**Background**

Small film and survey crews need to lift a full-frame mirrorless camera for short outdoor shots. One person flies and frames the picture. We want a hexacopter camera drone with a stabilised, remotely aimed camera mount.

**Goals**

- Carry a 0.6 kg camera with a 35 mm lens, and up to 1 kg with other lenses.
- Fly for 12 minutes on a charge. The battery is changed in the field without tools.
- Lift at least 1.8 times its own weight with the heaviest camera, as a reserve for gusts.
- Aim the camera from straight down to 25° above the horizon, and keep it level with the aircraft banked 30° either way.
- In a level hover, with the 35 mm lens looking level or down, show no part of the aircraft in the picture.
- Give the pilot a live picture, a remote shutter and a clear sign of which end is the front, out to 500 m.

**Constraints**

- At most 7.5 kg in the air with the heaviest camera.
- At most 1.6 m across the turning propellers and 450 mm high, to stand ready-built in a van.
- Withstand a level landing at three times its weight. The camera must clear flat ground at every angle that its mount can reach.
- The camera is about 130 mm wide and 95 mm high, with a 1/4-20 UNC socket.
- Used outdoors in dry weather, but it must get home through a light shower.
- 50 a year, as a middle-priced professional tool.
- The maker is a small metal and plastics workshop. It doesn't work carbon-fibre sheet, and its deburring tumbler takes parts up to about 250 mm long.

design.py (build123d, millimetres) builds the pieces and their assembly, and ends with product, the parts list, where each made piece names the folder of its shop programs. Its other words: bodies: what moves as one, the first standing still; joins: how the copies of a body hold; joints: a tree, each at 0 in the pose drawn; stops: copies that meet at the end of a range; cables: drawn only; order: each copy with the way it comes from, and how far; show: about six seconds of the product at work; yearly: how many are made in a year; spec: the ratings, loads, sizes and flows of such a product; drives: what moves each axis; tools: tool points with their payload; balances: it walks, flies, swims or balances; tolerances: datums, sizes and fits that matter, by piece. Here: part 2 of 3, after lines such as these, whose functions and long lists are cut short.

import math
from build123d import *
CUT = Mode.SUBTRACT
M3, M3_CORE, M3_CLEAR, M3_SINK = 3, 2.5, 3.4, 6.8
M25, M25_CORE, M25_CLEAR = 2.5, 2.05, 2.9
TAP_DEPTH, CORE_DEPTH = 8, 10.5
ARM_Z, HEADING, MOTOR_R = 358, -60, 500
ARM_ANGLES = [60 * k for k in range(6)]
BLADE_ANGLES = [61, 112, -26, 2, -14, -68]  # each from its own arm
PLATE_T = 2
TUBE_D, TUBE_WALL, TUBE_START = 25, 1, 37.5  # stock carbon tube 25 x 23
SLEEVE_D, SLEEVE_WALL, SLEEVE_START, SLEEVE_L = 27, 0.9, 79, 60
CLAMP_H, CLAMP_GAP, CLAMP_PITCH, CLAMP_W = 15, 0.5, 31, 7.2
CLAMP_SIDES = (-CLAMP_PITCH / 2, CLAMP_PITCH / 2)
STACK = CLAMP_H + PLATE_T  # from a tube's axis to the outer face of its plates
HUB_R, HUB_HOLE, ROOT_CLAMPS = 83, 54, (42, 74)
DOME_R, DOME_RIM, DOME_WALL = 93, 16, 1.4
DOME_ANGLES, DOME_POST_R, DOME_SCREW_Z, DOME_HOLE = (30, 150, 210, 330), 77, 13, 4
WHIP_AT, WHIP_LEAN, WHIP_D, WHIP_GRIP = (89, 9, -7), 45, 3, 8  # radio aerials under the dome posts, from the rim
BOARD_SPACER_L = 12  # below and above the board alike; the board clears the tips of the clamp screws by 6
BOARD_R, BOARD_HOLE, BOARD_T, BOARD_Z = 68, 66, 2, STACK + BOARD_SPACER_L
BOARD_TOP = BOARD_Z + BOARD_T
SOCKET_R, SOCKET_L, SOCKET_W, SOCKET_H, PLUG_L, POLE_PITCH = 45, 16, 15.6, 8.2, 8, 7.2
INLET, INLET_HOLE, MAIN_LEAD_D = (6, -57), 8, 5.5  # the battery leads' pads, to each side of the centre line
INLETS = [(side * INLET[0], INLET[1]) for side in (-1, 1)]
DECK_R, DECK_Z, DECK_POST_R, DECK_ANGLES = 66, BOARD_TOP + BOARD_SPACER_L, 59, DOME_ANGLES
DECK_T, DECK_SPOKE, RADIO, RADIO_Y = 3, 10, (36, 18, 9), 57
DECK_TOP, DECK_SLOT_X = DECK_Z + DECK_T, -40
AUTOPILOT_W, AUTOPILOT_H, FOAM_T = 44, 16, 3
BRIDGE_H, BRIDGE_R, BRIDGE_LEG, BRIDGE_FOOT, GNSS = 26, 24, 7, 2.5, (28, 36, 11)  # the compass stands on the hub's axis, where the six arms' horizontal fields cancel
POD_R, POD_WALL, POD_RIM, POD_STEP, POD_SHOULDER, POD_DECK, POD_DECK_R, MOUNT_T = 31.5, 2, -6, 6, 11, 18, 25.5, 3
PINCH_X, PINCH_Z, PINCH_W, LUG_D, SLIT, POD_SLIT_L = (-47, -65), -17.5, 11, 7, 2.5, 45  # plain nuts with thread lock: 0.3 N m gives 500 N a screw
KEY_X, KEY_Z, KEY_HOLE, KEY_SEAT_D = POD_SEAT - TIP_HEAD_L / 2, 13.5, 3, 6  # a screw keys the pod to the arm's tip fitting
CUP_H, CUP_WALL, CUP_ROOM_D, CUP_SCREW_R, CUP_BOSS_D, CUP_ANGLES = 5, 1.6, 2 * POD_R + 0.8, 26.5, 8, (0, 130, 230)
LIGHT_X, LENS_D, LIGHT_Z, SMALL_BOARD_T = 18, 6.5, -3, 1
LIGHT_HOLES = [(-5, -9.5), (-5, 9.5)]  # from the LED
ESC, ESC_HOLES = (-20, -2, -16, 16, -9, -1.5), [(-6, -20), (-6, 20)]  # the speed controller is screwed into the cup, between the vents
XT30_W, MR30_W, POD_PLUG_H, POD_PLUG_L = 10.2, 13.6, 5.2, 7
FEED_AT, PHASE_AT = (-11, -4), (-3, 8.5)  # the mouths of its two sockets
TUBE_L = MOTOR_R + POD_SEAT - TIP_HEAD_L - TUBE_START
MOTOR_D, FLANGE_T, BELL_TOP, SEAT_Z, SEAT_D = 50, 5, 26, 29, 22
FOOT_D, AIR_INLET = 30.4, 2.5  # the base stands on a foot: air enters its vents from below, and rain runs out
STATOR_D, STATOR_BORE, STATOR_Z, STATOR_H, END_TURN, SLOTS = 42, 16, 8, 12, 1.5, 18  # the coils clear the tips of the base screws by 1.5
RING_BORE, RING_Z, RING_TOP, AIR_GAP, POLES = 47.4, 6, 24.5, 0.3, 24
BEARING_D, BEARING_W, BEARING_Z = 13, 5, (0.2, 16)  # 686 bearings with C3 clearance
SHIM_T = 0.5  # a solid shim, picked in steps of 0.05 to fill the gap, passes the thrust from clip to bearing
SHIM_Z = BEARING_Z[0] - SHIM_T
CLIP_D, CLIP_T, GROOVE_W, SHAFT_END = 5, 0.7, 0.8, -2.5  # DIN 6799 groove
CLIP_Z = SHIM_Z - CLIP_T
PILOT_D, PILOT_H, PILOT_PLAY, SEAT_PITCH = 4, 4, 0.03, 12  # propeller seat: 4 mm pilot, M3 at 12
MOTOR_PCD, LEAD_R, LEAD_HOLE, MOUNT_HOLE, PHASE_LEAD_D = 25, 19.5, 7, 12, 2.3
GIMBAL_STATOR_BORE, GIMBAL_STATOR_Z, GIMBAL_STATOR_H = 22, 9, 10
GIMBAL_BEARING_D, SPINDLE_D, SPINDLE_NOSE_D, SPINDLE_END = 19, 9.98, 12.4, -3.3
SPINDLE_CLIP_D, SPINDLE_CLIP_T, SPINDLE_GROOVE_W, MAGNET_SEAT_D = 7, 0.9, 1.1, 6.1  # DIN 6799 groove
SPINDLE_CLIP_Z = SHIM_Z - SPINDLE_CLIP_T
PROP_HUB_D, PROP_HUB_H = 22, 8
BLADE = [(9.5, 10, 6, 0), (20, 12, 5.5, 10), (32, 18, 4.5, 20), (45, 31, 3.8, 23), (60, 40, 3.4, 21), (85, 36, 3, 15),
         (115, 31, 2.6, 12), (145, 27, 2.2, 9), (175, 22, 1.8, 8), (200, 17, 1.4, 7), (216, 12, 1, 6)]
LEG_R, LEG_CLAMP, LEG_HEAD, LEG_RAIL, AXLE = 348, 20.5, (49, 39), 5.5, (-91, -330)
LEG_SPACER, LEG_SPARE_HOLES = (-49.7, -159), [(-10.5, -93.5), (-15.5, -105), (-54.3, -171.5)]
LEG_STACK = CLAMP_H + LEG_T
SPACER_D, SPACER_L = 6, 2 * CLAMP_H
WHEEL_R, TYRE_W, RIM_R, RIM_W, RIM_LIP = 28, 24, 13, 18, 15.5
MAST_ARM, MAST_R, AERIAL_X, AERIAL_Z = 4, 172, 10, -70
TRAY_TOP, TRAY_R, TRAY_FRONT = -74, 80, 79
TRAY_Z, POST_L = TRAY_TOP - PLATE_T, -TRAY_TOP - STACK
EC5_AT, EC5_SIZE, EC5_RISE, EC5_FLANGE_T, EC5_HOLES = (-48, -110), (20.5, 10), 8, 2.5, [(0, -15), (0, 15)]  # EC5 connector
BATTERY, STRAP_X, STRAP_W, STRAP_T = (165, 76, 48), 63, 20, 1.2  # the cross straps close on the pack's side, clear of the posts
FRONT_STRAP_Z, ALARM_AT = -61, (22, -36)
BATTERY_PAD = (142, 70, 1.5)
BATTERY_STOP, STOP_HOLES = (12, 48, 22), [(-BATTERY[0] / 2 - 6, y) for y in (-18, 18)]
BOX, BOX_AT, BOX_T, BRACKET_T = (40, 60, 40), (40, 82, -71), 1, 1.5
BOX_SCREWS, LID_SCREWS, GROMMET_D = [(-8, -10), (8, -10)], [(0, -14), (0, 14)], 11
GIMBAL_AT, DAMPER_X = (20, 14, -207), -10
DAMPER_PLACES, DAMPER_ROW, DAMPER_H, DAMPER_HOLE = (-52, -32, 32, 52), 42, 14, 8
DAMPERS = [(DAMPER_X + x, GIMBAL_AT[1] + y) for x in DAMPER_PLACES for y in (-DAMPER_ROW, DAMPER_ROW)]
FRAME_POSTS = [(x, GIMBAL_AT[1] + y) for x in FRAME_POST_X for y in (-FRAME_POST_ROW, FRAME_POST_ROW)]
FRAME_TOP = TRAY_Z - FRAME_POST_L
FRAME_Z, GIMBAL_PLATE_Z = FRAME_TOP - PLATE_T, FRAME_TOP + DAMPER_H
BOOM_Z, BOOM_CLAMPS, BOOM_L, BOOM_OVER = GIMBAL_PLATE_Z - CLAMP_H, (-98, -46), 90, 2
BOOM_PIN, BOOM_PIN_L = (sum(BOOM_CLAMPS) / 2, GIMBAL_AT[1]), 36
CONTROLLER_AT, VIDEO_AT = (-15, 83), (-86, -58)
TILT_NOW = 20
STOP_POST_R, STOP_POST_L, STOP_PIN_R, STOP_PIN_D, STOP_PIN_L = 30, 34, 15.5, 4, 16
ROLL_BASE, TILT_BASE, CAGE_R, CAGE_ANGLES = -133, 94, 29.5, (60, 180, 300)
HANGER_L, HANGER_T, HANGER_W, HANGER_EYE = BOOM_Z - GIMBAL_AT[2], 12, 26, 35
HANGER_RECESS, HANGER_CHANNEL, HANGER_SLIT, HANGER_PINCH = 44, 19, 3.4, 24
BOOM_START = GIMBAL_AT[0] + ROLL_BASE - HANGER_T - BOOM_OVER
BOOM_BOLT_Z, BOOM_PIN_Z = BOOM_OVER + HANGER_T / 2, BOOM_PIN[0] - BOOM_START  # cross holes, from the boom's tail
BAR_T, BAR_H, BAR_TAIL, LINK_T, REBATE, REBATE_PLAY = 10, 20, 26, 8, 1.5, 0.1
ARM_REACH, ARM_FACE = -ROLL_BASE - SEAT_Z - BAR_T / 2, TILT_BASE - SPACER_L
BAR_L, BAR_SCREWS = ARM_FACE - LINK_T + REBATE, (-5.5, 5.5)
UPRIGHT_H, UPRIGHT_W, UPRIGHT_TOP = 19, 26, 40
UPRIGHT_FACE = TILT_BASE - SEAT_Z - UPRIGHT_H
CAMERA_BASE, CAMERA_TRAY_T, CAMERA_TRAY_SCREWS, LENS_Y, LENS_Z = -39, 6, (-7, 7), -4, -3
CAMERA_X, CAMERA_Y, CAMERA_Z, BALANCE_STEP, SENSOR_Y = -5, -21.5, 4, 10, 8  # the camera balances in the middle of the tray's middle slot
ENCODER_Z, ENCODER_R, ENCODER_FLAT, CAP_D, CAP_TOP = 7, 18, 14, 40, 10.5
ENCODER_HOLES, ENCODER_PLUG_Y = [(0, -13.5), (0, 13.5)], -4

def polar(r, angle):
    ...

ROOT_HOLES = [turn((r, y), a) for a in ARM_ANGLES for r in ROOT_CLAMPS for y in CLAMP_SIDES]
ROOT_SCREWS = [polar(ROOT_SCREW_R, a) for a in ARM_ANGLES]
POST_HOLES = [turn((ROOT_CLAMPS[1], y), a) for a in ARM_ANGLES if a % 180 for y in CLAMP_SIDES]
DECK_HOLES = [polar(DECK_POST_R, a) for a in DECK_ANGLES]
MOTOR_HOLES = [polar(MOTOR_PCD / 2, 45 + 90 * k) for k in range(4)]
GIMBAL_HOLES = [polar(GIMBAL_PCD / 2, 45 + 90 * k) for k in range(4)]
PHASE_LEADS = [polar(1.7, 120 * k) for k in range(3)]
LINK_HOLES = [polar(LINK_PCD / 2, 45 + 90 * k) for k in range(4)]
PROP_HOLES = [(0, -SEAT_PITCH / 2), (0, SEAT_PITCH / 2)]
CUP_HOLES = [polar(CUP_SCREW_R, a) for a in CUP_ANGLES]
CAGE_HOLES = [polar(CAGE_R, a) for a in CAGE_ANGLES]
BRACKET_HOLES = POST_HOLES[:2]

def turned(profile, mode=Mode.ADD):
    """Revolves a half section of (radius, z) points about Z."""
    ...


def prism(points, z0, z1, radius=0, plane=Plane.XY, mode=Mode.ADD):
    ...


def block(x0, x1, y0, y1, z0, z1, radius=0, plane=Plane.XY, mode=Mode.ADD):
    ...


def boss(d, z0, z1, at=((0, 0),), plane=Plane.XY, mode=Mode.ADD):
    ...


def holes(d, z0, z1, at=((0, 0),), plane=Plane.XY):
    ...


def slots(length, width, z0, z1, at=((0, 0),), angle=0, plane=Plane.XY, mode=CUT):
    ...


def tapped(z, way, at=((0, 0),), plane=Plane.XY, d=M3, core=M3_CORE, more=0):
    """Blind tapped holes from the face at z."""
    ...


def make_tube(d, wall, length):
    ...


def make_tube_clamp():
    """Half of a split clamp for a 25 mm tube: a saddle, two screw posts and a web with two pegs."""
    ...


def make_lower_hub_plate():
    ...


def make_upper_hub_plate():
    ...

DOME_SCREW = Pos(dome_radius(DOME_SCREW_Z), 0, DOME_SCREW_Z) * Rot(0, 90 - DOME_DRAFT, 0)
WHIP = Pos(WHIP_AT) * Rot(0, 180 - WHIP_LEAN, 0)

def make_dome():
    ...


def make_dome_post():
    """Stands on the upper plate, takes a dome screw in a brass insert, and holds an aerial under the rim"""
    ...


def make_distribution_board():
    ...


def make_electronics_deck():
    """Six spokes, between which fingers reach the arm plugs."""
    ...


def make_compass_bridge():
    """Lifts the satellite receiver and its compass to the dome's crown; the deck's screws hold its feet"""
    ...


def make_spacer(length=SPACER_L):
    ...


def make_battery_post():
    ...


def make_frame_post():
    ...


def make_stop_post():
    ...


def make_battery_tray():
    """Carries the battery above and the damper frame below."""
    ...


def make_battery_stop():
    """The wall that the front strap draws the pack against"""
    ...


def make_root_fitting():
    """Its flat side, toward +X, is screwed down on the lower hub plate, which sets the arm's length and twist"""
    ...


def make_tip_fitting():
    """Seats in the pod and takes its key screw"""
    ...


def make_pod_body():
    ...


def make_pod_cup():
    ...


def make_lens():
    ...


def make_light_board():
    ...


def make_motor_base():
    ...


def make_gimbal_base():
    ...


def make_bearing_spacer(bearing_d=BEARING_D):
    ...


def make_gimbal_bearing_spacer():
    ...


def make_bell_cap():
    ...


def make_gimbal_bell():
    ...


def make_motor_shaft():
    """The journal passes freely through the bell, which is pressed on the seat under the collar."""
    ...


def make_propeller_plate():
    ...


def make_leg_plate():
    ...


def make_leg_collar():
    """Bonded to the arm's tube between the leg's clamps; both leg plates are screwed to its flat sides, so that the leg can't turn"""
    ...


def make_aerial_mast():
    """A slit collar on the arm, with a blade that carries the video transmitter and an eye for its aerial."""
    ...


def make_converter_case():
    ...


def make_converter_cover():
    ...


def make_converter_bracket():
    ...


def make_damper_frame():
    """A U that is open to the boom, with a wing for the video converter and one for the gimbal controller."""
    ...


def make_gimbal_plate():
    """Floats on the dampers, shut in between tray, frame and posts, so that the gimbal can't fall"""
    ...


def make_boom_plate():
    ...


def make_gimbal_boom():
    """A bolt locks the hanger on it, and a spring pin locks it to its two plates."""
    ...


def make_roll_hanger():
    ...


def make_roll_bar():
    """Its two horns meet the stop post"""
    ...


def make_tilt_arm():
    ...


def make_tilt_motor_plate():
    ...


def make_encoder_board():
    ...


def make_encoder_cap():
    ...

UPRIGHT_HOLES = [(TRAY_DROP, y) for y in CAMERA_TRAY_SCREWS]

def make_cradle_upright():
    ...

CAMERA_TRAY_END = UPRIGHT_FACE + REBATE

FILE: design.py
def make_camera_tray():
    middle, half = CAMERA_Y + LENS_Y, UPRIGHT_W / 2
    side = lambda s: [(middle - 36, 20 * s - CAMERA_X), (middle + 40, 20 * s - CAMERA_X), (middle + 56, half * s), (CAMERA_TRAY_END, half * s)]
    with BuildPart() as part:
        with BuildSketch() as plan:
            Polygon(*side(-1), *reversed(side(1)), align=None)
            fillet(plan.vertices().sort_by(Axis.X)[:-2], 6)
        extrude(amount=CAMERA_TRAY_T)
        slots(28, 7, 0, CAMERA_TRAY_T, [(middle + BALANCE_STEP * k, -CAMERA_X) for k in (-1, 0, 1)], 90)  # for a 1/4-20 UNC screw; they trim other cameras and lenses
        tapped(CAMERA_TRAY_END, -1, [(y, CAMERA_TRAY_T / 2) for y in CAMERA_TRAY_SCREWS], Plane.YZ, more=1)
    return part.part


# ---------------------------------------------------------------- bought units

def make_stator(bore, yoke_r, z, height):
    coil_from, coil_to = yoke_r + 0.5, STATOR_D / 2 - 1.4
    with BuildPart() as part:
        with BuildSketch(Plane.XY.offset(z)):
            Circle(STATOR_D / 2)
            Circle(STATOR_D / 2 - 1, mode=CUT)
            with PolarLocations(STATOR_D / 2, SLOTS, 180 / SLOTS):
                Rectangle(4, 1.6, mode=CUT)
            Circle(yoke_r)
            with PolarLocations(16.2, SLOTS):
                Rectangle(8.6, 2)
            Circle(bore / 2, mode=CUT)
        extrude(amount=height)
        with BuildSketch(Plane.XY.offset(z - END_TURN)):  # coils
            with PolarLocations((coil_from + coil_to) / 2, SLOTS):
                Rectangle(coil_to - coil_from, 4)
        extrude(amount=height + 2 * END_TURN)
    return part.part


def make_magnet_ring(z, height):
    with BuildPart() as part:
        with BuildSketch(Plane.XY.offset(z)):
            with PolarLocations(STATOR_D / 2 + AIR_GAP + 1.5, POLES):
                Rectangle(3, 4.4)
        extrude(amount=height)
        turned([(RING_BORE / 2, RING_Z), (MOTOR_D / 2 - 0.4, RING_Z), (MOTOR_D / 2, RING_Z + 0.4), (MOTOR_D / 2, RING_TOP), (RING_BORE / 2, RING_TOP)])
    return part.part


def make_propeller(hand):
    """hand: 1 lifts when it turns anticlockwise seen from above, -1 clockwise."""
    with BuildPart() as part:
        boss(PROP_HUB_D, 0, PROP_HUB_H)
        for side in (1, -1):
            sections = []
            for r, chord, thick, angle in BLADE:
                ahead, rise = polar(1, angle)
                nose = min(chord / 2, 4 + chord / 6)
                at = lambda s, h: Vector(side * r, side * hand * ((nose - s * chord) * ahead - h * thick * rise), PROP_HUB_H / 2 + (nose - s * chord) * rise + h * thick * ahead)
                foil = [at(*p) for p in [(1, 0.05), (0.7, 0.38), (0.35, 0.55), (0.08, 0.32), (0, 0), (0.08, -0.3), (0.35, -0.42), (0.7, -0.28), (1, -0.15)]]
                sections.append(Face(Wire([Edge.make_spline(foil, parameters=[0, 3, 6.5, 9.4, 10.6, 11.8, 14.7, 18.2, 21.2]), Edge.make_line(foil[-1], foil[0])])))
            loft(sections)
        holes(PILOT_D, 0, PROP_HUB_H)
        holes(3.2, 0, PROP_HUB_H, PROP_HOLES)
    return part.part


def make_wheel_hub():
    half, side, nave = RIM_W / 2, RIM_W / 2 + 2, SPACER_L / 2 - 0.4
    upper = [(RIM_R, half), (RIM_LIP, half), (RIM_LIP, side), (RIM_R - 1, side), (RIM_R - 1.6, half - 3), (5.5, half - 3), (4.8, nave), (0, nave)]
    with BuildPart() as part:
        turned([(r, -z) for r, z in reversed(upper)] + upper)
        holes(SPACER_D + 0.3, -nave, nave)
        holes(4.4, -side, side, [polar(8.4, 40 * k) for k in range(9)])
    return part.part


def make_tyre():
    with BuildPart() as part:
        with BuildSketch(Plane.XZ) as section:
            with Locations(((RIM_LIP + WHEEL_R) / 2, 0)):
                Rectangle(WHEEL_R - RIM_LIP, TYRE_W)
            fillet(section.vertices().group_by(Axis.X)[-1], 8)
            fillet(section.vertices().group_by(Axis.X)[0], 1)
            with Locations((RIM_LIP, 0)):
                Rectangle(2 * (RIM_LIP - RIM_R), RIM_W)
            with Locations(*[(WHEEL_R + 0.3, z) for z in (-4, 0, 4)], *[(WHEEL_R - 0.7, z) for z in (-8, 8)]):  # tread
                Circle(0.8, mode=CUT)
        revolve(axis=Axis.Z)
    return part.part


FEED_MOUTH, PHASE_MOUTH = Pos(*FEED_AT, ESC[5]), Pos(*PHASE_AT, ESC[5]) * Rot(0, 0, 180)


def make_speed_controller():
    """Potted in a ribbed aluminium case with two ears, and drawn in the pod's coordinates"""
    x0, x1, y0, y1, z0, _ = ESC
    with BuildPart() as part:
        block(*ESC, 3)
        with Locations(((x0 + x1) / 2, 0, z0)), GridLocations(3, 0, 4, 1):
            Box(1.6, 2 * y1, 3, mode=CUT)
        slots(2 * ESC_HOLES[1][1] + 6, 6, LIGHT_Z - SMALL_BOARD_T, LIGHT_Z, [(ESC_HOLES[0][0], 0)], 90, mode=Mode.ADD)
        holes(2.7, z0, LIGHT_Z, ESC_HOLES)
        for mouth, width in ((FEED_MOUTH, XT30_W), (PHASE_MOUTH, MR30_W)):
            plane = Plane(mouth * Plane.YZ.location)
            prism(keyed_shell(0, width, POD_PLUG_H), 0, 8, plane=plane)
            prism(keyed_shell(0.7, width, POD_PLUG_H), 0, 6, plane=plane, mode=CUT)
    return part.part


def make_pod_plug(width):
    with BuildPart() as part:
        prism(keyed_shell(0.2, width, POD_PLUG_H), -POD_PLUG_L, 0, plane=Plane.YZ)
        prism(keyed_shell(0.7, width, POD_PLUG_H), 0, 5.5, plane=Plane.YZ)
    return part.part


def make_module(length, width, height, sockets=0):
    """A cased electronic unit that stands on z = 0, with its sockets toward -X."""
    with BuildPart() as part:
        block(-length / 2, length / 2, -width / 2, width / 2, 0, height, 3)
        chamfer(part.edges().group_by(Axis.Z)[-1], 1)
        if sockets:
            with Locations((-length / 2, 0, height / 2)), GridLocations(0, (width - 6) / sockets, 1, sockets):
                Box(2, (width - 6) / sockets - 1.5, 4, mode=CUT)
    return part.part


def make_pad(length, width, height):
    with BuildPart() as part:
        block(-length / 2, length / 2, -width / 2, width / 2, 0, height, 2)
    return part.part


def keyed_shell(inset=0, width=SOCKET_W, height=SOCKET_H):
    """The section of an XT60, XT30 or MR30 plug."""
    w, low, high, key = width / 2 - inset, inset, height - inset, height / 4
    return [(-w, low), (w - key, low), (w, low + key), (w, high - key), (w - key, high), (-w, high)]


def make_arm_socket():
    with BuildPart() as part:
        prism(keyed_shell(), 0, SOCKET_L, plane=Plane.YZ)
        prism(keyed_shell(1), 0, 7, plane=Plane.YZ, mode=CUT)
    return part.part


def make_arm_plug():
    with BuildPart() as part:
        prism(keyed_shell(0.2), -PLUG_L, 0, plane=Plane.YZ)
        prism(keyed_shell(1), 0, 6.5, plane=Plane.YZ)
    return part.part


def make_battery_plug(way):
    """Half of an EC5 pair, from the mating face along way; the upper half carries the noses, the lower a flange."""
    poles = [(0, -5), (0, 5)]
    with BuildPart() as part:
        slots(*EC5_SIZE, 0, way * 17, angle=90, mode=Mode.ADD)
        if way < 0:
            slots(37, EC5_SIZE[1], -EC5_RISE, EC5_FLANGE_T - EC5_RISE, angle=90, mode=Mode.ADD)
            holes(M3_CLEAR, -EC5_RISE, 0, EC5_HOLES)
        boss(7.5, -9, 0, poles, mode=Mode.ADD if way > 0 else CUT)
    return part.part


def make_battery():
    with BuildPart() as part:
        Box(*BATTERY, align=(Align.CENTER, Align.CENTER, Align.MIN))
        fillet(part.edges(), 4)
    return part.part


def make_strap():
    w, h = BATTERY[1] / 2, BATTERY[2] + BATTERY_PAD[2]
    with BuildPart() as part:
        for out, mode in ((STRAP_T, Mode.ADD), (0, CUT)):
            with BuildSketch(Plane.YZ) as section:
                with Locations((0, (h - PLATE_T) / 2)):
                    Rectangle(2 * (w + out), h + PLATE_T + 2 * out)
                fillet(section.vertices().group_by(Axis.Y)[-1], 4 + out)
                fillet(section.vertices().group_by(Axis.Y)[0], 0.8 + out)
            extrude(amount=STRAP_W / 2, both=True, mode=mode)
    return part.part


def make_front_strap():
    """Looped round the two front posts, it closes across the pack's front face."""
    post, corner = POST_HOLES[0], (BATTERY[0] / 2 - 4, BATTERY[1] / 2 - 4)
    with BuildPart() as part:
        with BuildSketch():
            for out, mode in ((STRAP_T, Mode.ADD), (0, CUT)):
                with BuildSketch(mode=mode):
                    Polygon(post, (post[0], -post[1]), (corner[0], -corner[1]), corner, align=None)
                    offset(amount=4 + out)
            with Locations((post[0], 0)):
                Rectangle(20, 2 * HUB_R, align=(Align.MAX, Align.CENTER), mode=CUT)
            with Locations(post, (post[0], -post[1])):
                Circle(SPACER_D / 2 + 2 * STRAP_T)
                Circle(SPACER_D / 2, mode=CUT)
        extrude(amount=STRAP_W / 2, both=True)
    return part.part


def make_damper():
    neck, top = DAMPER_HOLE / 2, DAMPER_H + PLATE_T
    with BuildPart() as part:
        with Locations((0, 0, DAMPER_H / 2)):
            Sphere(8.5)
            Box(20, 20, DAMPER_H, mode=Mode.INTERSECT)
        turned([(2, -PLATE_T - 2), (4.5, -PLATE_T - 2), (5.5, -PLATE_T), (neck, -PLATE_T), (neck, 0), (6, 0), (6, DAMPER_H), (neck, DAMPER_H),
                (neck, top), (5.5, top), (4.5, top + 2), (2, top + 2)])
        holes(4, 0, DAMPER_H)
    return part.part


def make_grommet(bore, hole, wall):
    r = hole / 2
    with BuildPart() as part:
        turned([(bore / 2, -1.5), (r + 1, -1.5), (r + 1, 0), (r, 0), (r, wall), (r + 1, wall), (r + 1, wall + 1.5), (bore / 2, wall + 1.5)])
    return part.part


def make_lead_seal():
    """Grips a lift motor's three leads; its collar is squeezed between base and pod, and keeps rain out"""
    r = LEAD_HOLE / 2
    with BuildPart() as part:
        turned([(0, -MOUNT_T), (r - 0.4, -MOUNT_T), (r, 1 - MOUNT_T), (r, 0), (r + 0.7, 0), (r + 0.7, AIR_INLET + 0.4), (r + 0.15, AIR_INLET + 0.4),
                (r + 0.15, FLANGE_T - 0.6), (r - 0.3, FLANGE_T), (0, FLANGE_T)])
        holes(PHASE_LEAD_D, -MOUNT_T, FLANGE_T, PHASE_LEADS)
    return part.part


def make_lead_bush():
    """Lines the leads' hole through a gimbal motor's base and its mount"""
    r = LEAD_HOLE / 2 - 0.05
    with BuildPart() as part:
        turned([(r - 0.4, -MOUNT_T), (r, -MOUNT_T), (r, FLANGE_T), (r + 0.6, FLANGE_T), (r + 0.6, FLANGE_T + 0.5), (r - 0.4, FLANGE_T + 0.5)])
    return part.part


def make_tube_plug():
    """Closes a 25 x 1 tube that ends at z = 0"""
    r, bore = TUBE_D / 2 - 0.1, TUBE_D / 2 - TUBE_WALL
    with BuildPart() as part:
        turned([(0, 0), (bore - 1.2, 0), (bore - 1.2, -6), (bore - 0.6, -6), (bore + 0.25, -4.5), (bore + 0.25, 0), (r, 0), (r, 1), (r - 1, 2), (0, 2)])
    return part.part


def make_converter():
    with BuildPart() as part:
        block(-14, 14, -22, 20, BOX_T, BOX[2] - BOX_T, 1)
        with Locations((0, 0, BOX[2] / 2)), GridLocations(26, 5, 2, 7):  # fins
            Box(6, 2.5, 20, mode=CUT)
        holes(M3, BOX_T, BOX_T + TAP_DEPTH, BOX_SCREWS)
        holes(M3, BOX[2] - BOX_T - TAP_DEPTH, BOX[2], LID_SCREWS)
    return part.part


def make_aerial():
    with BuildPart() as part:
        turned([(0, 0), (2.5, 0), (3.5, -1), (3.5, -30), (2.8, -34), (2.4, -90), (1.2, -92), (0, -92)])
    return part.part


def make_whip(length):
    with BuildPart() as part:
        turned([(0, 0), (WHIP_D / 2, 0), (WHIP_D / 2, WHIP_GRIP + 2), (0.8, WHIP_GRIP + 6), (0.8, length), (0, length)])
    return part.part


def make_video_plug():
    with BuildPart() as part:
        turned([(0, 0), (5, 0), (5, 16), (3, 19), (2, 32), (0, 32)])
    return part.part


BAYONET = [(43, -3, 0), (46, -5, -3)]


def make_camera_body():
    """A mirrorless body that looks along +X."""
    with BuildPart() as part:
        block(-24, 14, -81, 44, CAMERA_BASE, 30, 6)
        fillet(part.edges().group_by(Axis.Z)[-1], 3)
        block(0, 32, -80, -51, CAMERA_BASE, 20, 11)  # grip
        prism([(LENS_Y - 25, 26), (LENS_Y + 25, 26), (LENS_Y + 13, 53), (LENS_Y - 13, 53)], -26, 18, 2, Plane.YZ)  # finder
        block(LENS_Y - 16, LENS_Y + 16, 29, 50, -34, -26, 5, Plane.YZ)  # eyecup
        block(-38, 37, -34, 18, -27, -24, 2, Plane.YZ)  # screen
        for z0, z1 in ((-34, -14), (-13, 8)):  # card doors
            block(-16, 4, z0, z1, 80, 83, 2, Plane.XZ)
        for y0, y1 in ((80, 85), (-48, -43)):  # strap lugs
            boss(7, y0, y1, [(-6, 20)], Plane.XZ)
        holes(2, -10, 0, [(-83, 20), (46, 20)], Plane.YZ)
        boss(19, 30, 37, [(-8, -41), (-11, -66)])  # dials
        boss(11, 20, 25, [(22, -64)])  # shutter button
        boss(62, 14, 18, [(LENS_Y, LENS_Z)], Plane.YZ)
        for d, x0, x1 in BAYONET:
            holes(d, 18 + x0, 18 + x1, [(LENS_Y, LENS_Z)], Plane.YZ)
        holes(6.35, CAMERA_BASE, CAMERA_BASE + 7, [(0, LENS_Y)])  # 1/4-20 UNC
    return part.part


def make_camera_lens():
    with BuildPart() as part:
        turned([(0, 0), (30, 0), (30, 9), (30.8, 10), (30.8, 29), (30, 30), (30, 37), (28.5, 43), (24, 50), (19, 50), (15, 41), (0, 43)])
        with Locations((0, 0, 19.5)), PolarLocations(30.8, 48):  # ribs of the focusing ring
            Box(1, 1.6, 16, mode=CUT)
        for ring in BAYONET:
            boss(*ring)
    return part.part


def make_screw(d, length, head_d, head_h, crown=0.3):
    with BuildPart() as part:
        turned([(0, -length), (d / 2, -length), (d / 2, 0), (head_d / 2, 0), (head_d / 2, head_h - crown), (head_d / 2 - crown, head_h), (0, head_h)])
        prism([polar(0.4 * d, 60 * k) for k in range(6)], head_h / 2, head_h, mode=CUT)
    return part.part


def make_countersunk_screw(length):
    with BuildPart() as part:
        turned([(0, -length), (M3 / 2, -length), (M3 / 2, -1.86), (3.36, 0), (0, 0)])
        prism([polar(1.15, 60 * k) for k in range(6)], -1.3, 0, mode=CUT)
    return part.part


def make_dowel(d, length):
    with BuildPart() as part:
        boss(d, 0, length)
        chamfer(part.edges().filter_by(GeomType.CIRCLE), 0.3)
    return part.part


def make_nut(insert=False):
    with BuildPart() as part:
        prism([polar(3.17, 60 * k) for k in range(6)], 0, 2.4)
        if insert:
            boss(5.2, 2.4, 4)
        holes(M3, 0, 4)
    return part.part


def make_e_clip(groove, outside, thickness):
    with BuildPart() as part:
        boss(outside, 0, thickness)
        holes(groove, 0, thickness)
        block(0, outside, -0.41 * groove, 0.41 * groove, 0, thickness, mode=CUT)
    return part.part


# ---------------------------------------------------------------- places

FLIP, ALONG_X, ALONG_Y = Rot(180, 0, 0), Rot(0, 90, 0), Rot(-90, 0, 0)
HUB = Pos(0, 0, ARM_Z) * Rot(0, 0, HEADING)
ARMS = [HUB * Rot(0, 0, a) for a in ARM_ANGLES]
PODS = [arm * Pos(MOTOR_R, 0, 0) for arm in ARMS]
GREEN, RED = (0, 1, 5), (2, 3, 4)
LEGS = [ARMS[k] * Pos(LEG_R, 0, 0) * Rot(0, 0, 180) * Rot(90, 0, 0) for k in (1, 3, 5)]  # all lean outward
WHEELS = [leg * Pos(*AXLE, 0) for leg in LEGS]
MAST = ARMS[MAST_ARM] * Pos(MAST_R, 0, 0)
DOME_POSTS = [HUB * Pos(0, 0, DOME_RIM) * Rot(0, 0, a) for a in DOME_ANGLES]
CONTROL_POSTS, TELEMETRY_POST = (0, 1), 3
CASE = HUB * Pos(BOX_AT) * ALONG_Y
COVER = CASE * Pos(0, 0, BOX[2]) * FLIP
EC5 = HUB * Pos(*EC5_AT, TRAY_TOP + EC5_RISE)
BOOM = HUB * Pos(0, GIMBAL_AT[1], BOOM_Z)
BOOM_TAIL = BOOM * Pos(BOOM_START, 0, 0) * ALONG_X
CONTROLLER, VIDEO_BOX = HUB * Pos(*CONTROLLER_AT, FRAME_Z), HUB * Pos(*VIDEO_AT, FRAME_Z)
ROLL = HUB * Pos(GIMBAL_AT)
TILT = ROLL * Rot(0, TILT_NOW, 0)
CAMERA = TILT * Pos(CAMERA_X, CAMERA_Y, CAMERA_Z)
ROLL_MOTOR = ROLL * Plane((ROLL_BASE, 0, 0), (0, 0, 1), (1, 0, 0)).location
TILT_MOUNT = Plane((0, TILT_BASE, 0), (-1, 0, 0), (0, -1, 0)).location
TILT_MOTOR = ROLL * TILT_MOUNT
MOTORS = [pod * Pos(0, 0, POD_DECK) for pod in PODS] + [ROLL_MOTOR, TILT_MOTOR]
BELLS = [m * Rot(0, 0, a) for m, a in zip(MOTORS, BLADE_ANGLES)] + [ROLL_MOTOR, TILT * TILT_MOUNT]
BACKS = [m * FLIP for m in MOTORS[6:]]
BAR = ROLL_MOTOR * Pos(0, 0, SEAT_Z) * Rot(0, 0, -90)
TILT_ARM = TILT_MOTOR * Pos(0, 0, SPACER_L)
UPRIGHT = TILT * Plane((0, UPRIGHT_FACE, 0), (0, 0, -1), (0, 1, 0)).location
CAMERA_TRAY = TILT * Pos(0, 0, CAMERA_Z + CAMERA_BASE - CAMERA_TRAY_T) * Rot(0, 0, 90)
CLAMPS = ([arm * Pos(r, 0, 0) for arm in ARMS for r in ROOT_CLAMPS] + [leg * Pos(x, 0, 0) for leg in LEGS for x in (-LEG_CLAMP, LEG_CLAMP)]
          + [BOOM * Pos(x, 0, 0) for x in BOOM_CLAMPS])
BOLTS = [c * Pos(0, y, 0) for c in CLAMPS for y in CLAMP_SIDES]
NUTTED = ([b * FLIP for b, p in zip(BOLTS, ROOT_HOLES) if p not in POST_HOLES] + BOLTS[len(ROOT_HOLES):]  # in the hub, heads face the battery
          + [BOOM_TAIL * Pos(0, 0, BOOM_BOLT_Z) * ALONG_Y])
GRIPS = [STACK] * 16 + [LEG_STACK] * 12 + [STACK] * 5  # hub, legs, boom and hanger
PINCHES = ([pod * Pos(x, 0, PINCH_Z) * ALONG_Y for pod in PODS for x in PINCH_X]
           + [MAST * Pos(0, 0, PINCH_Z - 3) * ALONG_Y, BACKS[0] * Pos(HANGER_L + HANGER_PINCH, 0, HANGER_T / 2) * ALONG_Y])
LIGHTS = [pod * Pos(LIGHT_X, 0, LIGHT_Z) * FLIP for pod in PODS]
SOCKETS = [arm * Pos(SOCKET_R, 0, BOARD_TOP) for arm in ARMS]

if __name__ == "__main__":
    clamp, spacer, post, dome_post = make_tube_clamp(), make_spacer(), make_battery_post(), make_dome_post()
    tube, sleeve = make_tube(TUBE_D, TUBE_WALL, TUBE_L), make_tube(SLEEVE_D, SLEEVE_WALL, SLEEVE_L)
    root_fitting, tip_fitting, frame_post = make_root_fitting(), make_tip_fitting(), make_frame_post()
    pod_body, cup, lens, light_board = make_pod_body(), make_pod_cup(), make_lens(), make_light_board()
    base, bell, shaft, bearing_spacer = make_motor_base(), make_bell_cap(), make_motor_shaft(), make_bearing_spacer()
    gimbal_base, gimbal_bell, gimbal_spacer = make_gimbal_base(), make_gimbal_bell(), make_gimbal_bearing_spacer()
    leg_plate, leg_collar, wheel_hub, tyre, prop_plate = make_leg_plate(), make_leg_collar(), make_wheel_hub(), make_tyre(), make_propeller_plate()
    encoder_board, encoder_cap = make_encoder_board(), make_encoder_cap()
    stator, ring = make_stator(STATOR_BORE, 12.5, STATOR_Z, STATOR_H), make_magnet_ring(STATOR_Z, STATOR_H)
    gimbal_stator, gimbal_ring = make_stator(GIMBAL_STATOR_BORE, 13, GIMBAL_STATOR_Z, GIMBAL_STATOR_H), make_magnet_ring(GIMBAL_STATOR_Z, GIMBAL_STATOR_H)
    ccw, cw = make_propeller(1), make_propeller(-1)
    inner_ring, outer_ring = make_tube(8.2, 1.1, BEARING_W), make_tube(BEARING_D, 2.2, BEARING_W)
    gimbal_inner, gimbal_outer = make_tube(12.9, 1.45, BEARING_W), make_tube(GIMBAL_BEARING_D, 2.85, BEARING_W)
    shim, clip = make_tube(8, 1, SHIM_T), make_e_clip(CLIP_D, 11, CLIP_T)
    spindle_shim, spindle_clip = make_tube(12, 1, SHIM_T), make_e_clip(SPINDLE_CLIP_D, 14, SPINDLE_CLIP_T)
    magnet, insert = Cylinder(3, 2.5, align=(Align.CENTER, Align.CENTER, Align.MIN)), make_tube(4, 0.5, -4)
    esc, feed_plug, phase_plug, socket, plug = make_speed_controller(), make_pod_plug(XT30_W), make_pod_plug(MR30_W), make_arm_socket(), make_arm_plug()
    damper, strap, lead_seal, lead_bush, tube_plug = make_damper(), make_strap(), make_lead_seal(), make_lead_bush(), make_tube_plug()
    nut, plain_nut, board_spacer, control_whip = make_nut(insert=True), make_nut(), make_tube(7, 1.9, BOARD_SPACER_L), make_whip(60)
    encoder_spacer, inlet_grommet = make_tube(5, 1.15, ENCODER_Z - MOUNT_T), make_grommet(MAIN_LEAD_D, INLET_HOLE, PLATE_T)
    cap_screw = {length: make_screw(M3, length, 5.5, 3) for length in (10, 12, 16, 25, 40)}
    button, small_button = make_screw(M3, 8, 5.7, 1.65, 1.3), make_screw(M25, 10, 4.7, 1.4, 1.1)
    sunk_short, sunk_long = make_countersunk_screw(8), make_countersunk_screw(14)
    small_tapping, short_tapping, tapping = make_screw(2.2, 6.5, 4.2, 1.8, 0.7), make_screw(2.9, 6.5, 5.6, 2.4, 0.9), make_screw(2.9, 9.5, 5.6, 2.4, 0.9)
    assembly = Compound(children=[
        HUB * Pos(0, 0, -STACK) * make_lower_hub_plate(),  # Lower hub plate-1
        HUB * Pos(0, 0, CLAMP_H) * make_upper_hub_plate(),  # Upper hub plate-1
        *[HUB * Pos(x, y, CLAMP_H) * inlet_grommet for x, y in INLETS],  # Inlet grommet
        *[c * half * clamp for c in CLAMPS for half in (FLIP, Pos())],  # Tube clamp
        *[b * Pos(0, 0, grip) * cap_screw[40] for b, grip in zip(NUTTED, GRIPS)],  # Clamp screw
        *[b * Pos(0, 0, -grip) * FLIP * nut for b, grip in zip(NUTTED, GRIPS)],  # Clamp nut
        *[HUB * Pos(x, y, TRAY_TOP) * post for x, y in POST_HOLES],  # Battery post
        *[HUB * Pos(x, y, STACK) * cap_screw[40] for x, y in POST_HOLES],  # Post screw
        HUB * Pos(0, 0, DOME_RIM) * make_dome(),  # Dome-1
        *[p * dome_post for p in DOME_POSTS],  # Dome post
        *[p * DOME_SCREW * Pos(0, 0, -DOME_WALL - 0.1) * insert for p in DOME_POSTS],  # Dome insert
        *[p * DOME_SCREW * button for p in DOME_POSTS],  # Dome screw
        *[p * Pos(DOME_POST_R, 0, CLAMP_H - DOME_RIM) * FLIP * tapping for p in DOME_POSTS],  # Dome post screw

        *[DOME_POSTS[k] * WHIP * control_whip for k in CONTROL_POSTS],  # Control aerial
        DOME_POSTS[TELEMETRY_POST] * WHIP * make_whip(95),  # Telemetry aerial-1

        *[HUB * Pos(x, y, z) * board_spacer for z in (STACK, BOARD_TOP) for x, y in DECK_HOLES],  # Board spacer
        HUB * Pos(0, 0, BOARD_Z) * make_distribution_board(),  # Distribution board-1
        *[s * socket for s in SOCKETS],  # Arm socket
        *[s * plug for s in SOCKETS],  # Arm plug
        HUB * Pos(0, 0, DECK_Z) * make_electronics_deck(),  # Electronics deck-1
        HUB * Pos(0, 0, DECK_TOP) * make_compass_bridge(),  # Compass bridge-1
        *[HUB * Pos(x, y, DECK_TOP + BRIDGE_FOOT) * cap_screw[40] for x, y in DECK_HOLES],  # Deck screw
        *[HUB * Pos(x, y, CLAMP_H) * FLIP * nut for x, y in DECK_HOLES],  # Deck nut
        HUB * Pos(0, 0, DECK_TOP) * make_pad(40, 40, FOAM_T),  # Damping pad-1
        HUB * Pos(0, 0, DECK_TOP + FOAM_T) * make_module(AUTOPILOT_W, AUTOPILOT_W, AUTOPILOT_H, 8),  # Flight controller-1
        HUB * Pos(0, 0, DECK_TOP + BRIDGE_H) * Rot(0, 0, 180) * make_module(*GNSS, 1),  # Satellite receiver-1
        HUB * Pos(0, -RADIO_Y, DECK_TOP) * make_module(*RADIO, 1),  # Telemetry radio-1
        HUB * Pos(0, RADIO_Y, DECK_TOP) * Rot(0, 0, 180) * make_module(*RADIO, 1),  # Radio receiver-1

        *[arm * Pos(TUBE_START, 0, 0) * ALONG_X * tube for arm in ARMS],  # Arm tube
        *[arm * Pos(SLEEVE_START, 0, 0) * ALONG_X * sleeve for arm in ARMS],  # Root sleeve
        *[arm * Pos(TUBE_START, 0, 0) * ALONG_X * root_fitting for arm in ARMS],  # Root fitting
        *[HUB * Pos(x, y, -STACK) * FLIP * tapping for x, y in ROOT_SCREWS],  # Root screw
        *[arm * Pos(TUBE_START + TUBE_L, 0, 0) * Rot(0, -90, 0) * tip_fitting for arm in ARMS],  # Tip fitting
        *[pod * Pos(KEY_X, 0, KEY_Z) * short_tapping for pod in PODS],  # Key screw
        *[pod * pod_body for pod in PODS],  # Pod body
        *[p * Pos(0, 0, PINCH_W / 2) * cap_screw[16] for p in PINCHES],  # Pinch screw
        *[p * Pos(0, 0, -PINCH_W / 2) * FLIP * plain_nut for p in PINCHES],  # Pinch nut, thread lock
        *[pod * esc for pod in PODS],  # Speed controller
        *[pod * FEED_MOUTH * feed_plug for pod in PODS],  # Feed plug
        *[pod * PHASE_MOUTH * phase_plug for pod in PODS],  # Phase plug
        *[pod * Pos(x, y, LIGHT_Z) * small_tapping for pod in PODS for x, y in ESC_HOLES],  # Controller screw
        *[pod * cup for pod in PODS],  # Pod cup
        *[pod * Pos(x, y, POD_RIM - CUP_H + 2) * FLIP * small_button for pod in PODS for x, y in CUP_HOLES],  # Cup screw
        *[PODS[k] * Pos(LIGHT_X, 0, POD_RIM - CUP_H) * lens for k in GREEN],  # Green lens
        *[PODS[k] * Pos(LIGHT_X, 0, POD_RIM - CUP_H) * lens for k in RED],  # Red lens
        *[light * light_board for light in LIGHTS],  # Light board
        *[light * Pos(x, y, 0) * FLIP * small_tapping for light in LIGHTS for x, y in LIGHT_HOLES],  # Board screw

        *[m * base for m in MOTORS[:6]],  # Motor base
        *[m * gimbal_base for m in MOTORS[6:]],  # Gimbal base
        *[m * Pos(x, y, -MOUNT_T + 0.04) * FLIP * sunk_short for m in MOTORS[:6] for x, y in MOTOR_HOLES],  # Base screw, thread lock
        *[m * Pos(x, y, -MOUNT_T + 0.04) * FLIP * sunk_short for m in MOTORS[6:] for x, y in GIMBAL_HOLES],  # Base screw, thread lock
        *[m * Pos(0, 0, z) * outer_ring for m in MOTORS[:6] for z in BEARING_Z],  # Bearing outer ring
        *[m * Pos(0, 0, z) * inner_ring for m in MOTORS[:6] for z in BEARING_Z],  # Bearing inner ring
        *[m * Pos(0, 0, z) * gimbal_outer for m in MOTORS[6:] for z in BEARING_Z],  # Gimbal bearing outer ring
        *[m * Pos(0, 0, z) * gimbal_inner for m in MOTORS[6:] for z in BEARING_Z],  # Gimbal bearing inner ring
        *[m * Pos(0, 0, BEARING_Z[0] + BEARING_W) * bearing_spacer for m in MOTORS[:6]],  # Bearing spacer
        *[m * Pos(0, 0, BEARING_Z[0] + BEARING_W) * gimbal_spacer for m in MOTORS[6:]],  # Gimbal bearing spacer
        *[m * Pos(LEAD_R, 0, 0) * lead_seal for m in MOTORS[:6]],  # Lead grommet
        *[m * Pos(LEAD_R, 0, 0) * lead_bush for m in MOTORS[6:]],  # Lead bush
        *[m * stator for m in MOTORS[:6]],  # Lift stator
        *[m * gimbal_stator for m in MOTORS[6:]],  # Gimbal stator
        *[b * ring for b in BELLS[:6]],  # Lift magnet ring
        *[b * gimbal_ring for b in BELLS[6:]],  # Gimbal magnet ring
        *[b * bell for b in BELLS[:6]],  # Bell cap
        *[b * gimbal_bell for b in BELLS[6:]],  # Gimbal bell
        *[b * shaft for b in BELLS[:6]],  # Motor shaft
        *[b * Pos(0, 0, SHIM_Z) * shim for b in BELLS[:6]],  # Shaft shim
        *[b * Pos(0, 0, SHIM_Z) * spindle_shim for b in BELLS[6:]],  # Spindle shim
        *[b * Pos(0, 0, CLIP_Z) * clip for b in BELLS[:6]],  # Shaft clip
        *[b * Pos(0, 0, SPINDLE_CLIP_Z) * spindle_clip for b in BELLS[6:]],  # Spindle clip
        *[b * Pos(0, 0, SEAT_Z) * ccw for b in BELLS[0:6:2]],  # Propeller CCW
        *[b * Pos(0, 0, SEAT_Z) * cw for b in BELLS[1:6:2]],  # Propeller CW
        *[b * Pos(0, 0, SEAT_Z + PROP_HUB_H) * prop_plate for b in BELLS[:6]],  # Propeller plate
        *[b * Pos(x, y, SEAT_Z + PROP_HUB_H + PLATE_T) * cap_screw[16] for b in BELLS[:6] for x, y in PROP_HOLES],  # Propeller screw, thread lock

        *[leg * Pos(0, 0, z) * leg_plate for leg in LEGS for z in (-LEG_STACK, CLAMP_H)],  # Leg plate
        *[leg * Pos(x, y, -CLAMP_H) * spacer for leg in LEGS for x, y in (LEG_SPACER, AXLE)],  # Spacer
        *[leg * Pos(x, y, 0) * side * Pos(0, 0, LEG_STACK) * button for leg in LEGS for side in (FLIP, Pos()) for x, y in (LEG_SPACER, AXLE)],  # Spacer screw, thread lock
        *[leg * leg_collar for leg in LEGS],  # Leg collar
        *[leg * Pos(0, y, 0) * side * Pos(0, 0, LEG_STACK) * tapping for leg in LEGS for side in (FLIP, Pos()) for y in CLAMP_SIDES],  # Collar screw
        *[w * wheel_hub for w in WHEELS],  # Wheel hub
        *[w * tyre for w in WHEELS],  # Tyre
        MAST * make_aerial_mast(),  # Aerial mast-1
        MAST * Pos(AERIAL_X + 1, -3, AERIAL_Z) * make_aerial(),  # Aerial-1
        MAST * Pos(-5.5, -1, -110) * ALONG_Y * make_module(20, 38, 9),  # Video transmitter-1

        HUB * Pos(0, 0, TRAY_Z) * make_battery_tray(),  # Battery tray-1
        *[HUB * Pos(*p, TRAY_Z - BRACKET_T * (p in BRACKET_HOLES)) * FLIP * button for p in POST_HOLES],  # Tray screw, thread lock
        HUB * Pos(0, 0, TRAY_TOP) * make_pad(*BATTERY_PAD),  # Battery pad-1
        HUB * Pos(0, 0, TRAY_TOP + BATTERY_PAD[2]) * make_battery(),  # Battery-1
        *[HUB * Pos(x, 0, TRAY_TOP) * strap for x in (-STRAP_X, STRAP_X)],  # Battery strap
        HUB * Pos(0, 0, FRONT_STRAP_Z) * make_front_strap(),  # Front strap-1
        HUB * Pos(0, 0, TRAY_TOP) * make_battery_stop(),  # Battery stop-1
        *[HUB * Pos(x, y, TRAY_Z) * FLIP * tapping for x, y in STOP_HOLES],  # Battery stop screw
        HUB * Pos(BATTERY[0] / 2, *ALARM_AT) * ALONG_X * make_module(28, 12, 7),  # Voltage alarm-1
        EC5 * make_battery_plug(1),  # Battery plug-1
        EC5 * make_battery_plug(-1),  # Battery socket-1
        *[EC5 * Pos(x, y, EC5_FLANGE_T - EC5_RISE) * cap_screw[10] for x, y in EC5_HOLES],  # Flange screw
        *[EC5 * Pos(x, y, -EC5_RISE - PLATE_T) * FLIP * nut for x, y in EC5_HOLES],  # Flange nut
        HUB * make_converter_bracket(),  # Converter bracket-1
        CASE * make_converter_case(),  # Converter case-1
        CASE * make_converter(),  # Converter-1
        CASE * Pos(0, BOX[1] / 2 - BOX_T, BOX[2] / 2) * ALONG_Y * make_grommet(8, GROMMET_D, BOX_T),  # Grommet-1
        COVER * make_converter_cover(),  # Converter cover-1
        *[CASE * Pos(x, y, -BRACKET_T) * FLIP * button for x, y in BOX_SCREWS],  # Converter screw, thread lock
        *[COVER * Pos(x, y, 0) * FLIP * button for x, y in LID_SCREWS],  # Converter screw, thread lock

        *[HUB * Pos(x, y, FRAME_TOP) * frame_post for x, y in FRAME_POSTS],  # Frame post
        *[HUB * Pos(x, y, 0) * end * button for end in (Pos(0, 0, TRAY_TOP), Pos(0, 0, FRAME_Z) * FLIP) for x, y in FRAME_POSTS],  # Frame screw, thread lock
        HUB * Pos(0, 0, FRAME_Z) * make_damper_frame(),  # Damper frame-1
        *[HUB * Pos(x, y, FRAME_TOP) * damper for x, y in DAMPERS],  # Damper
        HUB * Pos(0, 0, GIMBAL_PLATE_Z) * make_gimbal_plate(),  # Gimbal plate-1
        CONTROLLER * FLIP * make_module(40, 40, 12, 5),  # Gimbal controller-1
        VIDEO_BOX * FLIP * make_module(58, 44, 14, 2),  # Video converter-1
        VIDEO_BOX * Pos(10, -22, -7) * Rot(90, 0, 0) * make_video_plug(),  # Video plug-1
        HUB * Pos(0, 0, BOOM_Z - STACK) * make_boom_plate(),  # Boom plate-1
        BOOM_TAIL * make_gimbal_boom(),  # Gimbal boom-1
        HUB * Pos(*BOOM_PIN, BOOM_Z - BOOM_PIN_L / 2) * make_tube(M3, 0.6, BOOM_PIN_L),  # Boom pin-1
        *[BOOM_TAIL * end * tube_plug for end in (FLIP, Pos(0, 0, BOOM_L))],  # Boom plug
        BACKS[0] * make_roll_hanger(),  # Roll hanger-1
        ROLL_MOTOR * Pos(STOP_POST_R, 0, 0) * make_stop_post(),  # Stop post-1
        BACKS[0] * Pos(STOP_POST_R, 0, MOUNT_T) * button,  # Hanger screw, thread lock-1
        BAR * make_roll_bar(),  # Roll bar-1
        *[BAR * Pos(x, y, BAR_T) * cap_screw[16] for x, y in LINK_HOLES],  # Roll bar screw
        TILT_ARM * make_tilt_arm(),  # Tilt arm-1
        *[TILT_ARM * Pos(ARM_REACH, y, 0) * FLIP * cap_screw[12] for y in BAR_SCREWS],  # Tilt arm screw
        *[TILT_MOTOR * Pos(x, y, 0) * spacer for x, y in CAGE_HOLES],  # Cage post
        *[TILT_ARM * Pos(x, y, LINK_T - 0.04) * sunk_long for x, y in CAGE_HOLES],  # Cage inner screw
        *[BACKS[1] * Pos(x, y, MOUNT_T) * button for x, y in CAGE_HOLES],  # Cage outer screw, thread lock
        BACKS[1] * make_tilt_motor_plate(),  # Tilt motor plate-1
        *[b * Pos(0, 0, SHAFT_END - 2.5) * magnet for b in BELLS[6:]],  # Encoder magnet
        *[b * Pos(x, y, MOUNT_T) * encoder_spacer for b in BACKS for x, y in ENCODER_HOLES],  # Encoder spacer
        *[m * Pos(0, 0, -ENCODER_Z - SMALL_BOARD_T) * encoder_board for m in MOTORS[6:]],  # Encoder board
        *[b * encoder_cap for b in BACKS],  # Encoder cap
        *[b * Pos(x, y, CAP_TOP) * small_button for b in BACKS for x, y in ENCODER_HOLES],  # Encoder screw
        UPRIGHT * make_cradle_upright(),  # Cradle upright-1
        UPRIGHT * Pos(STOP_PIN_R, 0, 0) * make_dowel(STOP_PIN_D, STOP_PIN_L),  # Stop pin-1
        *[UPRIGHT * Pos(x, y, 0) * FLIP * cap_screw[25] for x, y in LINK_HOLES],  # Upright screw
        CAMERA_TRAY * make_camera_tray(),  # Camera tray-1
        *[UPRIGHT * Pos(x, y, LINK_T - 0.04) * sunk_long for x, y in UPRIGHT_HOLES],  # Cradle screw
        CAMERA_TRAY * Pos(SENSOR_Y, 0, 0) * Rot(0, 0, 180) * FLIP * make_module(22, 20, 7, 1),  # Inertial sensor-1
        CAMERA * make_camera_body(),  # Camera body-1
        CAMERA * Pos(18, LENS_Y, LENS_Z) * ALONG_X * make_camera_lens(),  # Camera lens-1
        CAMERA_TRAY * Pos(CAMERA_Y + LENS_Y, -CAMERA_X, 0) * FLIP * make_screw(6.35, 11, 14, 4, 1),  # Camera screw-1
    ])


# ---------------------------------------------------------------- product

def spot(place, x=0, y=0, z=0):
    return [round(v, 3) for v in (place * Pos(x, y, z)).position]


def way(place, x=0, y=0, z=1):
    return [round(v, 6) for v in ((place * Pos(x, y, z)).position - place.position).normalized()]


def some(name, count, lot=0, skip=0):
    """The names of one lot of copies of a piece."""
    return [f"{name}-{skip + lot * count + k + 1}" for k in range(count)]


def made(name, material, finish, folder=None, **more):
    return {name: {"folder": folder or name.lower().replace(" ", "_"), "material": material, "finish": finish, **more}}


def bought(name, what, finish=None, grams=None, **more):
    return {name: {k: v for k, v in {"bought": what, "finish": finish, "grams": grams, **more}.items() if v}}


def threads(at, z0, z1, d=M3, pitch=0.5, male=False):
    return [{"male": male, "d": d, "pitch": pitch, "from": [x, y, z0], "to": [x, y, z1]} for x, y in at]


AL7075, AL6061, AL5052 = "aluminium 7075-T6", "aluminium 6061-T6", "aluminium 5052-H32"
BLACK, RED_ANODISED, PLASTIC, STEEL, CARBON = "black anodised", "#b01822 anodised", "black plastic", "blackened steel", "#1e1f22 plastic"
LIFT_MOTOR = "frameless brushless outrunner motor 4212, 18N24P, 320 rpm/V, 22.2 V 19 A 420 W"
GIMBAL_MOTOR = "frameless brushless gimbal motor 4210, 18N24P, 12 V 1.5 A"
MIRRORLESS = "mirrorless camera with 35 mm f/2.8 lens and its own cell"
VIDEO = "HDMI video converter 12 V 2 W with output plug"
SPEED_CONTROLLER = "potted brushless speed controller (ESC) 6S 30 A, IP67, with heat sink case, 5 V outlet, and XT30 and MR30 plug pairs"
WHEEL = "model aircraft wheel 56 x 24, foam tyre on a nylon hub, bore 6.3"

PIECES = {
    **{k: v for name in ("Lower hub plate", "Upper hub plate", "Propeller plate", "Leg plate", "Battery tray", "Damper frame",
                         "Gimbal plate", "Boom plate", "Gimbal boom", "Tilt motor plate") for k, v in made(name, AL7075, BLACK).items()},
    **{k: v for name in ("Pod body", "Motor base", "Bell cap", "Gimbal base", "Gimbal bell", "Roll hanger", "Roll bar", "Tilt arm", "Cradle upright", "Camera tray")
       for k, v in made(name, AL6061, BLACK).items()},
    **{k: v for name in ("Dome post", "Pod cup", "Aerial mast", "Encoder cap", "Root fitting", "Tip fitting", "Leg collar", "Compass bridge", "Battery stop")
       for k, v in made(name, "PA12", PLASTIC).items()},
    **{k: v for name in ("Distribution board", "Light board", "Encoder board") for k, v in made(name, "FR4", "green plastic").items()},
    **made("Tube clamp", "PA6-GF30", PLASTIC),
    **made("Battery post", AL6061, RED_ANODISED),
    **made("Frame post", AL6061, RED_ANODISED),
    **made("Spacer", AL7075, RED_ANODISED),
    **made("Stop post", AL6061, BLACK),
    **made("Cage post", AL7075, BLACK, "spacer"),
    **made("Dome", "PC", "#26282b plastic"),
    **made("Electronics deck", "phenolic laminate", PLASTIC),
    **made("Green lens", "acrylic", "#30e060 plastic", "lens"),
    **made("Red lens", "acrylic", "#f03820 plastic", "lens"),
    **made("Bearing spacer", AL6061, "aluminium"),
    **made("Gimbal bearing spacer", AL6061, "aluminium"),
    **made("Motor shaft", "stainless steel 420", "stainless steel"),
    **made("Converter bracket", AL5052, BLACK),
    **made("Converter case", AL5052, "aluminium"),
    **made("Converter cover", AL5052, "aluminium"),
    # Every screw in tapped metal takes thread lock, but for the camera screw, and the dome screws, which have a nylon patch
    **{name: {"bought": size, "finish": STEEL} for size, names in {
        "ISO4762 M3x40": ("Clamp screw", "Post screw", "Deck screw"), "ISO4762 M3x25": ("Upright screw",), "ISO4762 M3x10": ("Flange screw",),
        "ISO4762 M3x16": ("Propeller screw, thread lock", "Roll bar screw"), "ISO4762 M3x12": ("Tilt arm screw",),
        "ISO7380 M3x8": ("Dome screw", "Spacer screw, thread lock", "Tray screw, thread lock", "Converter screw, thread lock", "Cage outer screw, thread lock",
                         "Hanger screw, thread lock", "Frame screw, thread lock"),
        "ISO7380 M2.5x10": ("Cup screw", "Encoder screw"), "ISO10642 M3x8": ("Base screw, thread lock",), "ISO10642 M3x14": ("Cage inner screw", "Cradle screw"),
        "ISO10511 M3": ("Clamp nut", "Deck nut", "Flange nut"), "ISO4032 M3": ("Pinch nut, thread lock",),
        "TAPPING 2.9x9.5": ("Dome post screw", "Root screw", "Battery stop screw", "Collar screw"), "TAPPING 2.9x6.5": ("Key screw",), "TAPPING 2.2x6.5": ("Board screw", "Controller screw"),
        "DIN6799 5": ("Shaft clip",), "DIN6799 7": ("Spindle clip",)}.items() for name in names},
    **bought("Pinch screw", "ISO4762 M3x16", "stainless steel"),
    **bought("Stop pin", "ISO2338 4x16"),
    **bought("Dome insert", "INSERT M3x4"),
    **bought("Bearing outer ring", "BEARING 686"),
    **bought("Bearing inner ring", "BEARING 686"),
    **bought("Gimbal bearing outer ring", "BEARING 6800"),
    **bought("Gimbal bearing inner ring", "BEARING 6800"),
    **bought("Encoder magnet", "MAGNET 6x2.5"),  # magnetised across its diameter
    **bought("Shaft shim", "shim washer 6 x 8 x 0.5", "stainless steel", 0.1, material="stainless steel 304"),
    **bought("Spindle shim", "shim washer 10 x 12 x 0.5", "stainless steel", 0.15, material="stainless steel 304"),
    **bought("Boom pin", f"ISO 8752 spring pin 3 x {BOOM_PIN_L}", "stainless steel", 1.2, material="stainless spring steel 301"),  # drawn closed
    **bought("Arm tube", f"roll-wrapped carbon tube 25 x 23, cut to {TUBE_L}", CARBON, 49, material="carbon fibre"),
    **bought("Root sleeve", f"telescoping carbon tube 27 x 25.2, cut to {SLEEVE_L}", CARBON, 7, material="carbon fibre"),
    **bought("Wheel hub", WHEEL, "light grey plastic", 8, material="PA6"),
    **bought("Tyre", WHEEL, "black rubber", 8, material="foam"),
    **bought("Board spacer", f"nylon spacer 7 x 3.2 x {BOARD_SPACER_L}", PLASTIC, 0.4, material="PA6"),
    **bought("Encoder spacer", "nylon spacer 5 x 2.7 x 4", PLASTIC, 0.1, material="PA6"),
    **bought("Lift stator", LIFT_MOTOR, "copper", 83),
    **bought("Lift magnet ring", LIFT_MOTOR, "#303236 paint", 50),
    **bought("Gimbal stator", GIMBAL_MOTOR, "copper", 60),
    **bought("Gimbal magnet ring", GIMBAL_MOTOR, "#303236 paint", 46),
    **bought("Propeller CCW", "carbon propeller 17 x 5.8, anticlockwise", PLASTIC, 32),
    **bought("Propeller CW", "carbon propeller 17 x 5.8, clockwise", PLASTIC, 32),
    **bought("Speed controller", SPEED_CONTROLLER, "aluminium", 14),
    **bought("Feed plug", SPEED_CONTROLLER, "yellow plastic", 1),
    **bought("Phase plug", SPEED_CONTROLLER, "yellow plastic", 1.5),
    **bought("Arm socket", "XT60PW connector pair 30 A", "yellow plastic", 4),
    **bought("Arm plug", "XT60PW connector pair 30 A", "yellow plastic", 3),
    **bought("Battery plug", "EC5 connector pair 120 A with panel flange", "#23308c plastic", 7),
    **bought("Battery socket", "EC5 connector pair 120 A with panel flange", "#23308c plastic", 7),
    **bought("Damping pad", "self-adhesive damping foam 40 x 40 x 3", "grey rubber", 1, material="foam"),
    **bought("Flight controller", "flight controller with gyroscopes, accelerometers, barometer and two supply inputs, 5 V 2 W", "light grey plastic", 36),
    **bought("Satellite receiver", "GNSS receiver with compass, 5 V 0.3 W", "white plastic", 20),
    **bought("Radio receiver", "2.4 GHz control receiver, 5 V 0.5 W", PLASTIC, 12),
    **bought("Telemetry radio", "868 MHz telemetry radio, 5 V 0.5 W", PLASTIC, 16),
    **bought("Control aerial", "2.4 GHz sleeve dipole antenna with coaxial lead", PLASTIC, 1.5),
    **bought("Telemetry aerial", "868 MHz quarter-wave whip antenna with coaxial lead", PLASTIC, 2),
    **bought("Battery", "lithium polymer battery 6S 22.2 V 10 Ah 25C with balance lead, flat pack 165 x 76 x 48", "#24262a plastic", 1350),  # the bay takes 50 high at most
    **bought("Battery pad", "self-adhesive non-slip foam 142 x 70 x 1.5", "black rubber", 4, material="foam"),
    **bought("Battery strap", "hook-and-loop strap 20 x 300", "#101814 fabric", 4, material="fabric"),
    **bought("Front strap", "hook-and-loop strap 20 x 300", "#101814 fabric", 4, material="fabric"),
    **bought("Voltage alarm", "low-voltage alarm for 6S packs", "white plastic", 5),
    **bought("Converter", "DC converter module 18 to 30 V in, 12 V 4 A and 5 V 3 A out", "aluminium", 55,
             threads=threads(BOX_SCREWS, BOX_T, BOX_T + TAP_DEPTH) + threads(LID_SCREWS, BOX[2] - BOX_T, BOX[2] - BOX_T - TAP_DEPTH)),
    **bought("Grommet", "rubber grommet 8 x 11 x 1", "black rubber", 0.4, material="rubber EPDM"),
    **bought("Inlet grommet", "rubber grommet 5 x 8 x 2", "black rubber", 0.3, material="rubber EPDM"),  # drawn stretched over its lead
    **bought("Lead grommet", "silicone three-wire grommet for a 7 mm hole", "black rubber", 0.3, material="silicone"),
    **bought("Lead bush", "silicone cable bush 6.1 x 7 x 8", "black rubber", 0.1, material="silicone"),
    **bought("Boom plug", "rubber end plug for tube 25 x 1", "black rubber", 2, material="rubber EPDM"),
    **bought("Damper", "silicone gimbal damper ball 17 x 14 for 8 mm holes", "black rubber", 2.5, material="silicone"),
    **bought("Gimbal controller", "two-axis brushless gimbal controller with encoder inputs, 12 V, 2 A an axis", "#55503e plastic", 22),
    **bought("Inertial sensor", "gimbal inertial sensor (IMU), 3.3 V", "grey plastic", 5),
    **bought("Video converter", VIDEO, "#585c60 paint", 38),
    **bought("Video plug", VIDEO, PLASTIC, 4),
    **bought("Video transmitter", "5.8 GHz video transmitter, 12 V 2 W", PLASTIC, 14),
    **bought("Aerial", "5.8 GHz dipole antenna with lead", PLASTIC, 8),
    **bought("Camera body", MIRRORLESS, PLASTIC, 470, threads=threads([(0, LENS_Y)], CAMERA_BASE, CAMERA_BASE + 7, 6.35, 1.27)),
    **bought("Camera lens", MIRRORLESS, "#202226 paint", 120),
    **bought("Camera screw", "camera screw 1/4-20 UNC x 11", "stainless steel", 7, threads=threads([(0, 0)], 0, -11, 6.35, 1.27, True)),
}

STATORS, RINGS = some("Lift stator", 6) + some("Gimbal stator", 2), some("Lift magnet ring", 6) + some("Gimbal magnet ring", 2)
PROPELLERS = [f"Propeller {'CW' if k % 2 else 'CCW'}-{k // 2 + 1}" for k in range(6)]
LENSES = dict(zip(GREEN + RED, some("Green lens", 3) + some("Red lens", 3)))
BASES, CAPS = some("Motor base", 6) + some("Gimbal base", 2), some("Bell cap", 6) + some("Gimbal bell", 2)
SHIMS, CLIPS = some("Shaft shim", 6) + some("Spindle shim", 2), some("Shaft clip", 6) + some("Spindle clip", 2)
RING_SPACERS, BUSHES = some("Bearing spacer", 6) + some("Gimbal bearing spacer", 2), some("Lead grommet", 6) + some("Lead bush", 2)
WHIPS = dict(zip((*CONTROL_POSTS, TELEMETRY_POST), some("Control aerial", 2) + ["Telemetry aerial-1"]))


def bearing_rings(k, which):
    return some(f"Bearing {which} ring", 2, k) if k < 6 else some(f"Gimbal bearing {which} ring", 2, k - 6)


def turning_parts(k):
    return [RINGS[k], *bearing_rings(k, "inner"), CAPS[k], SHIMS[k], CLIPS[k]]
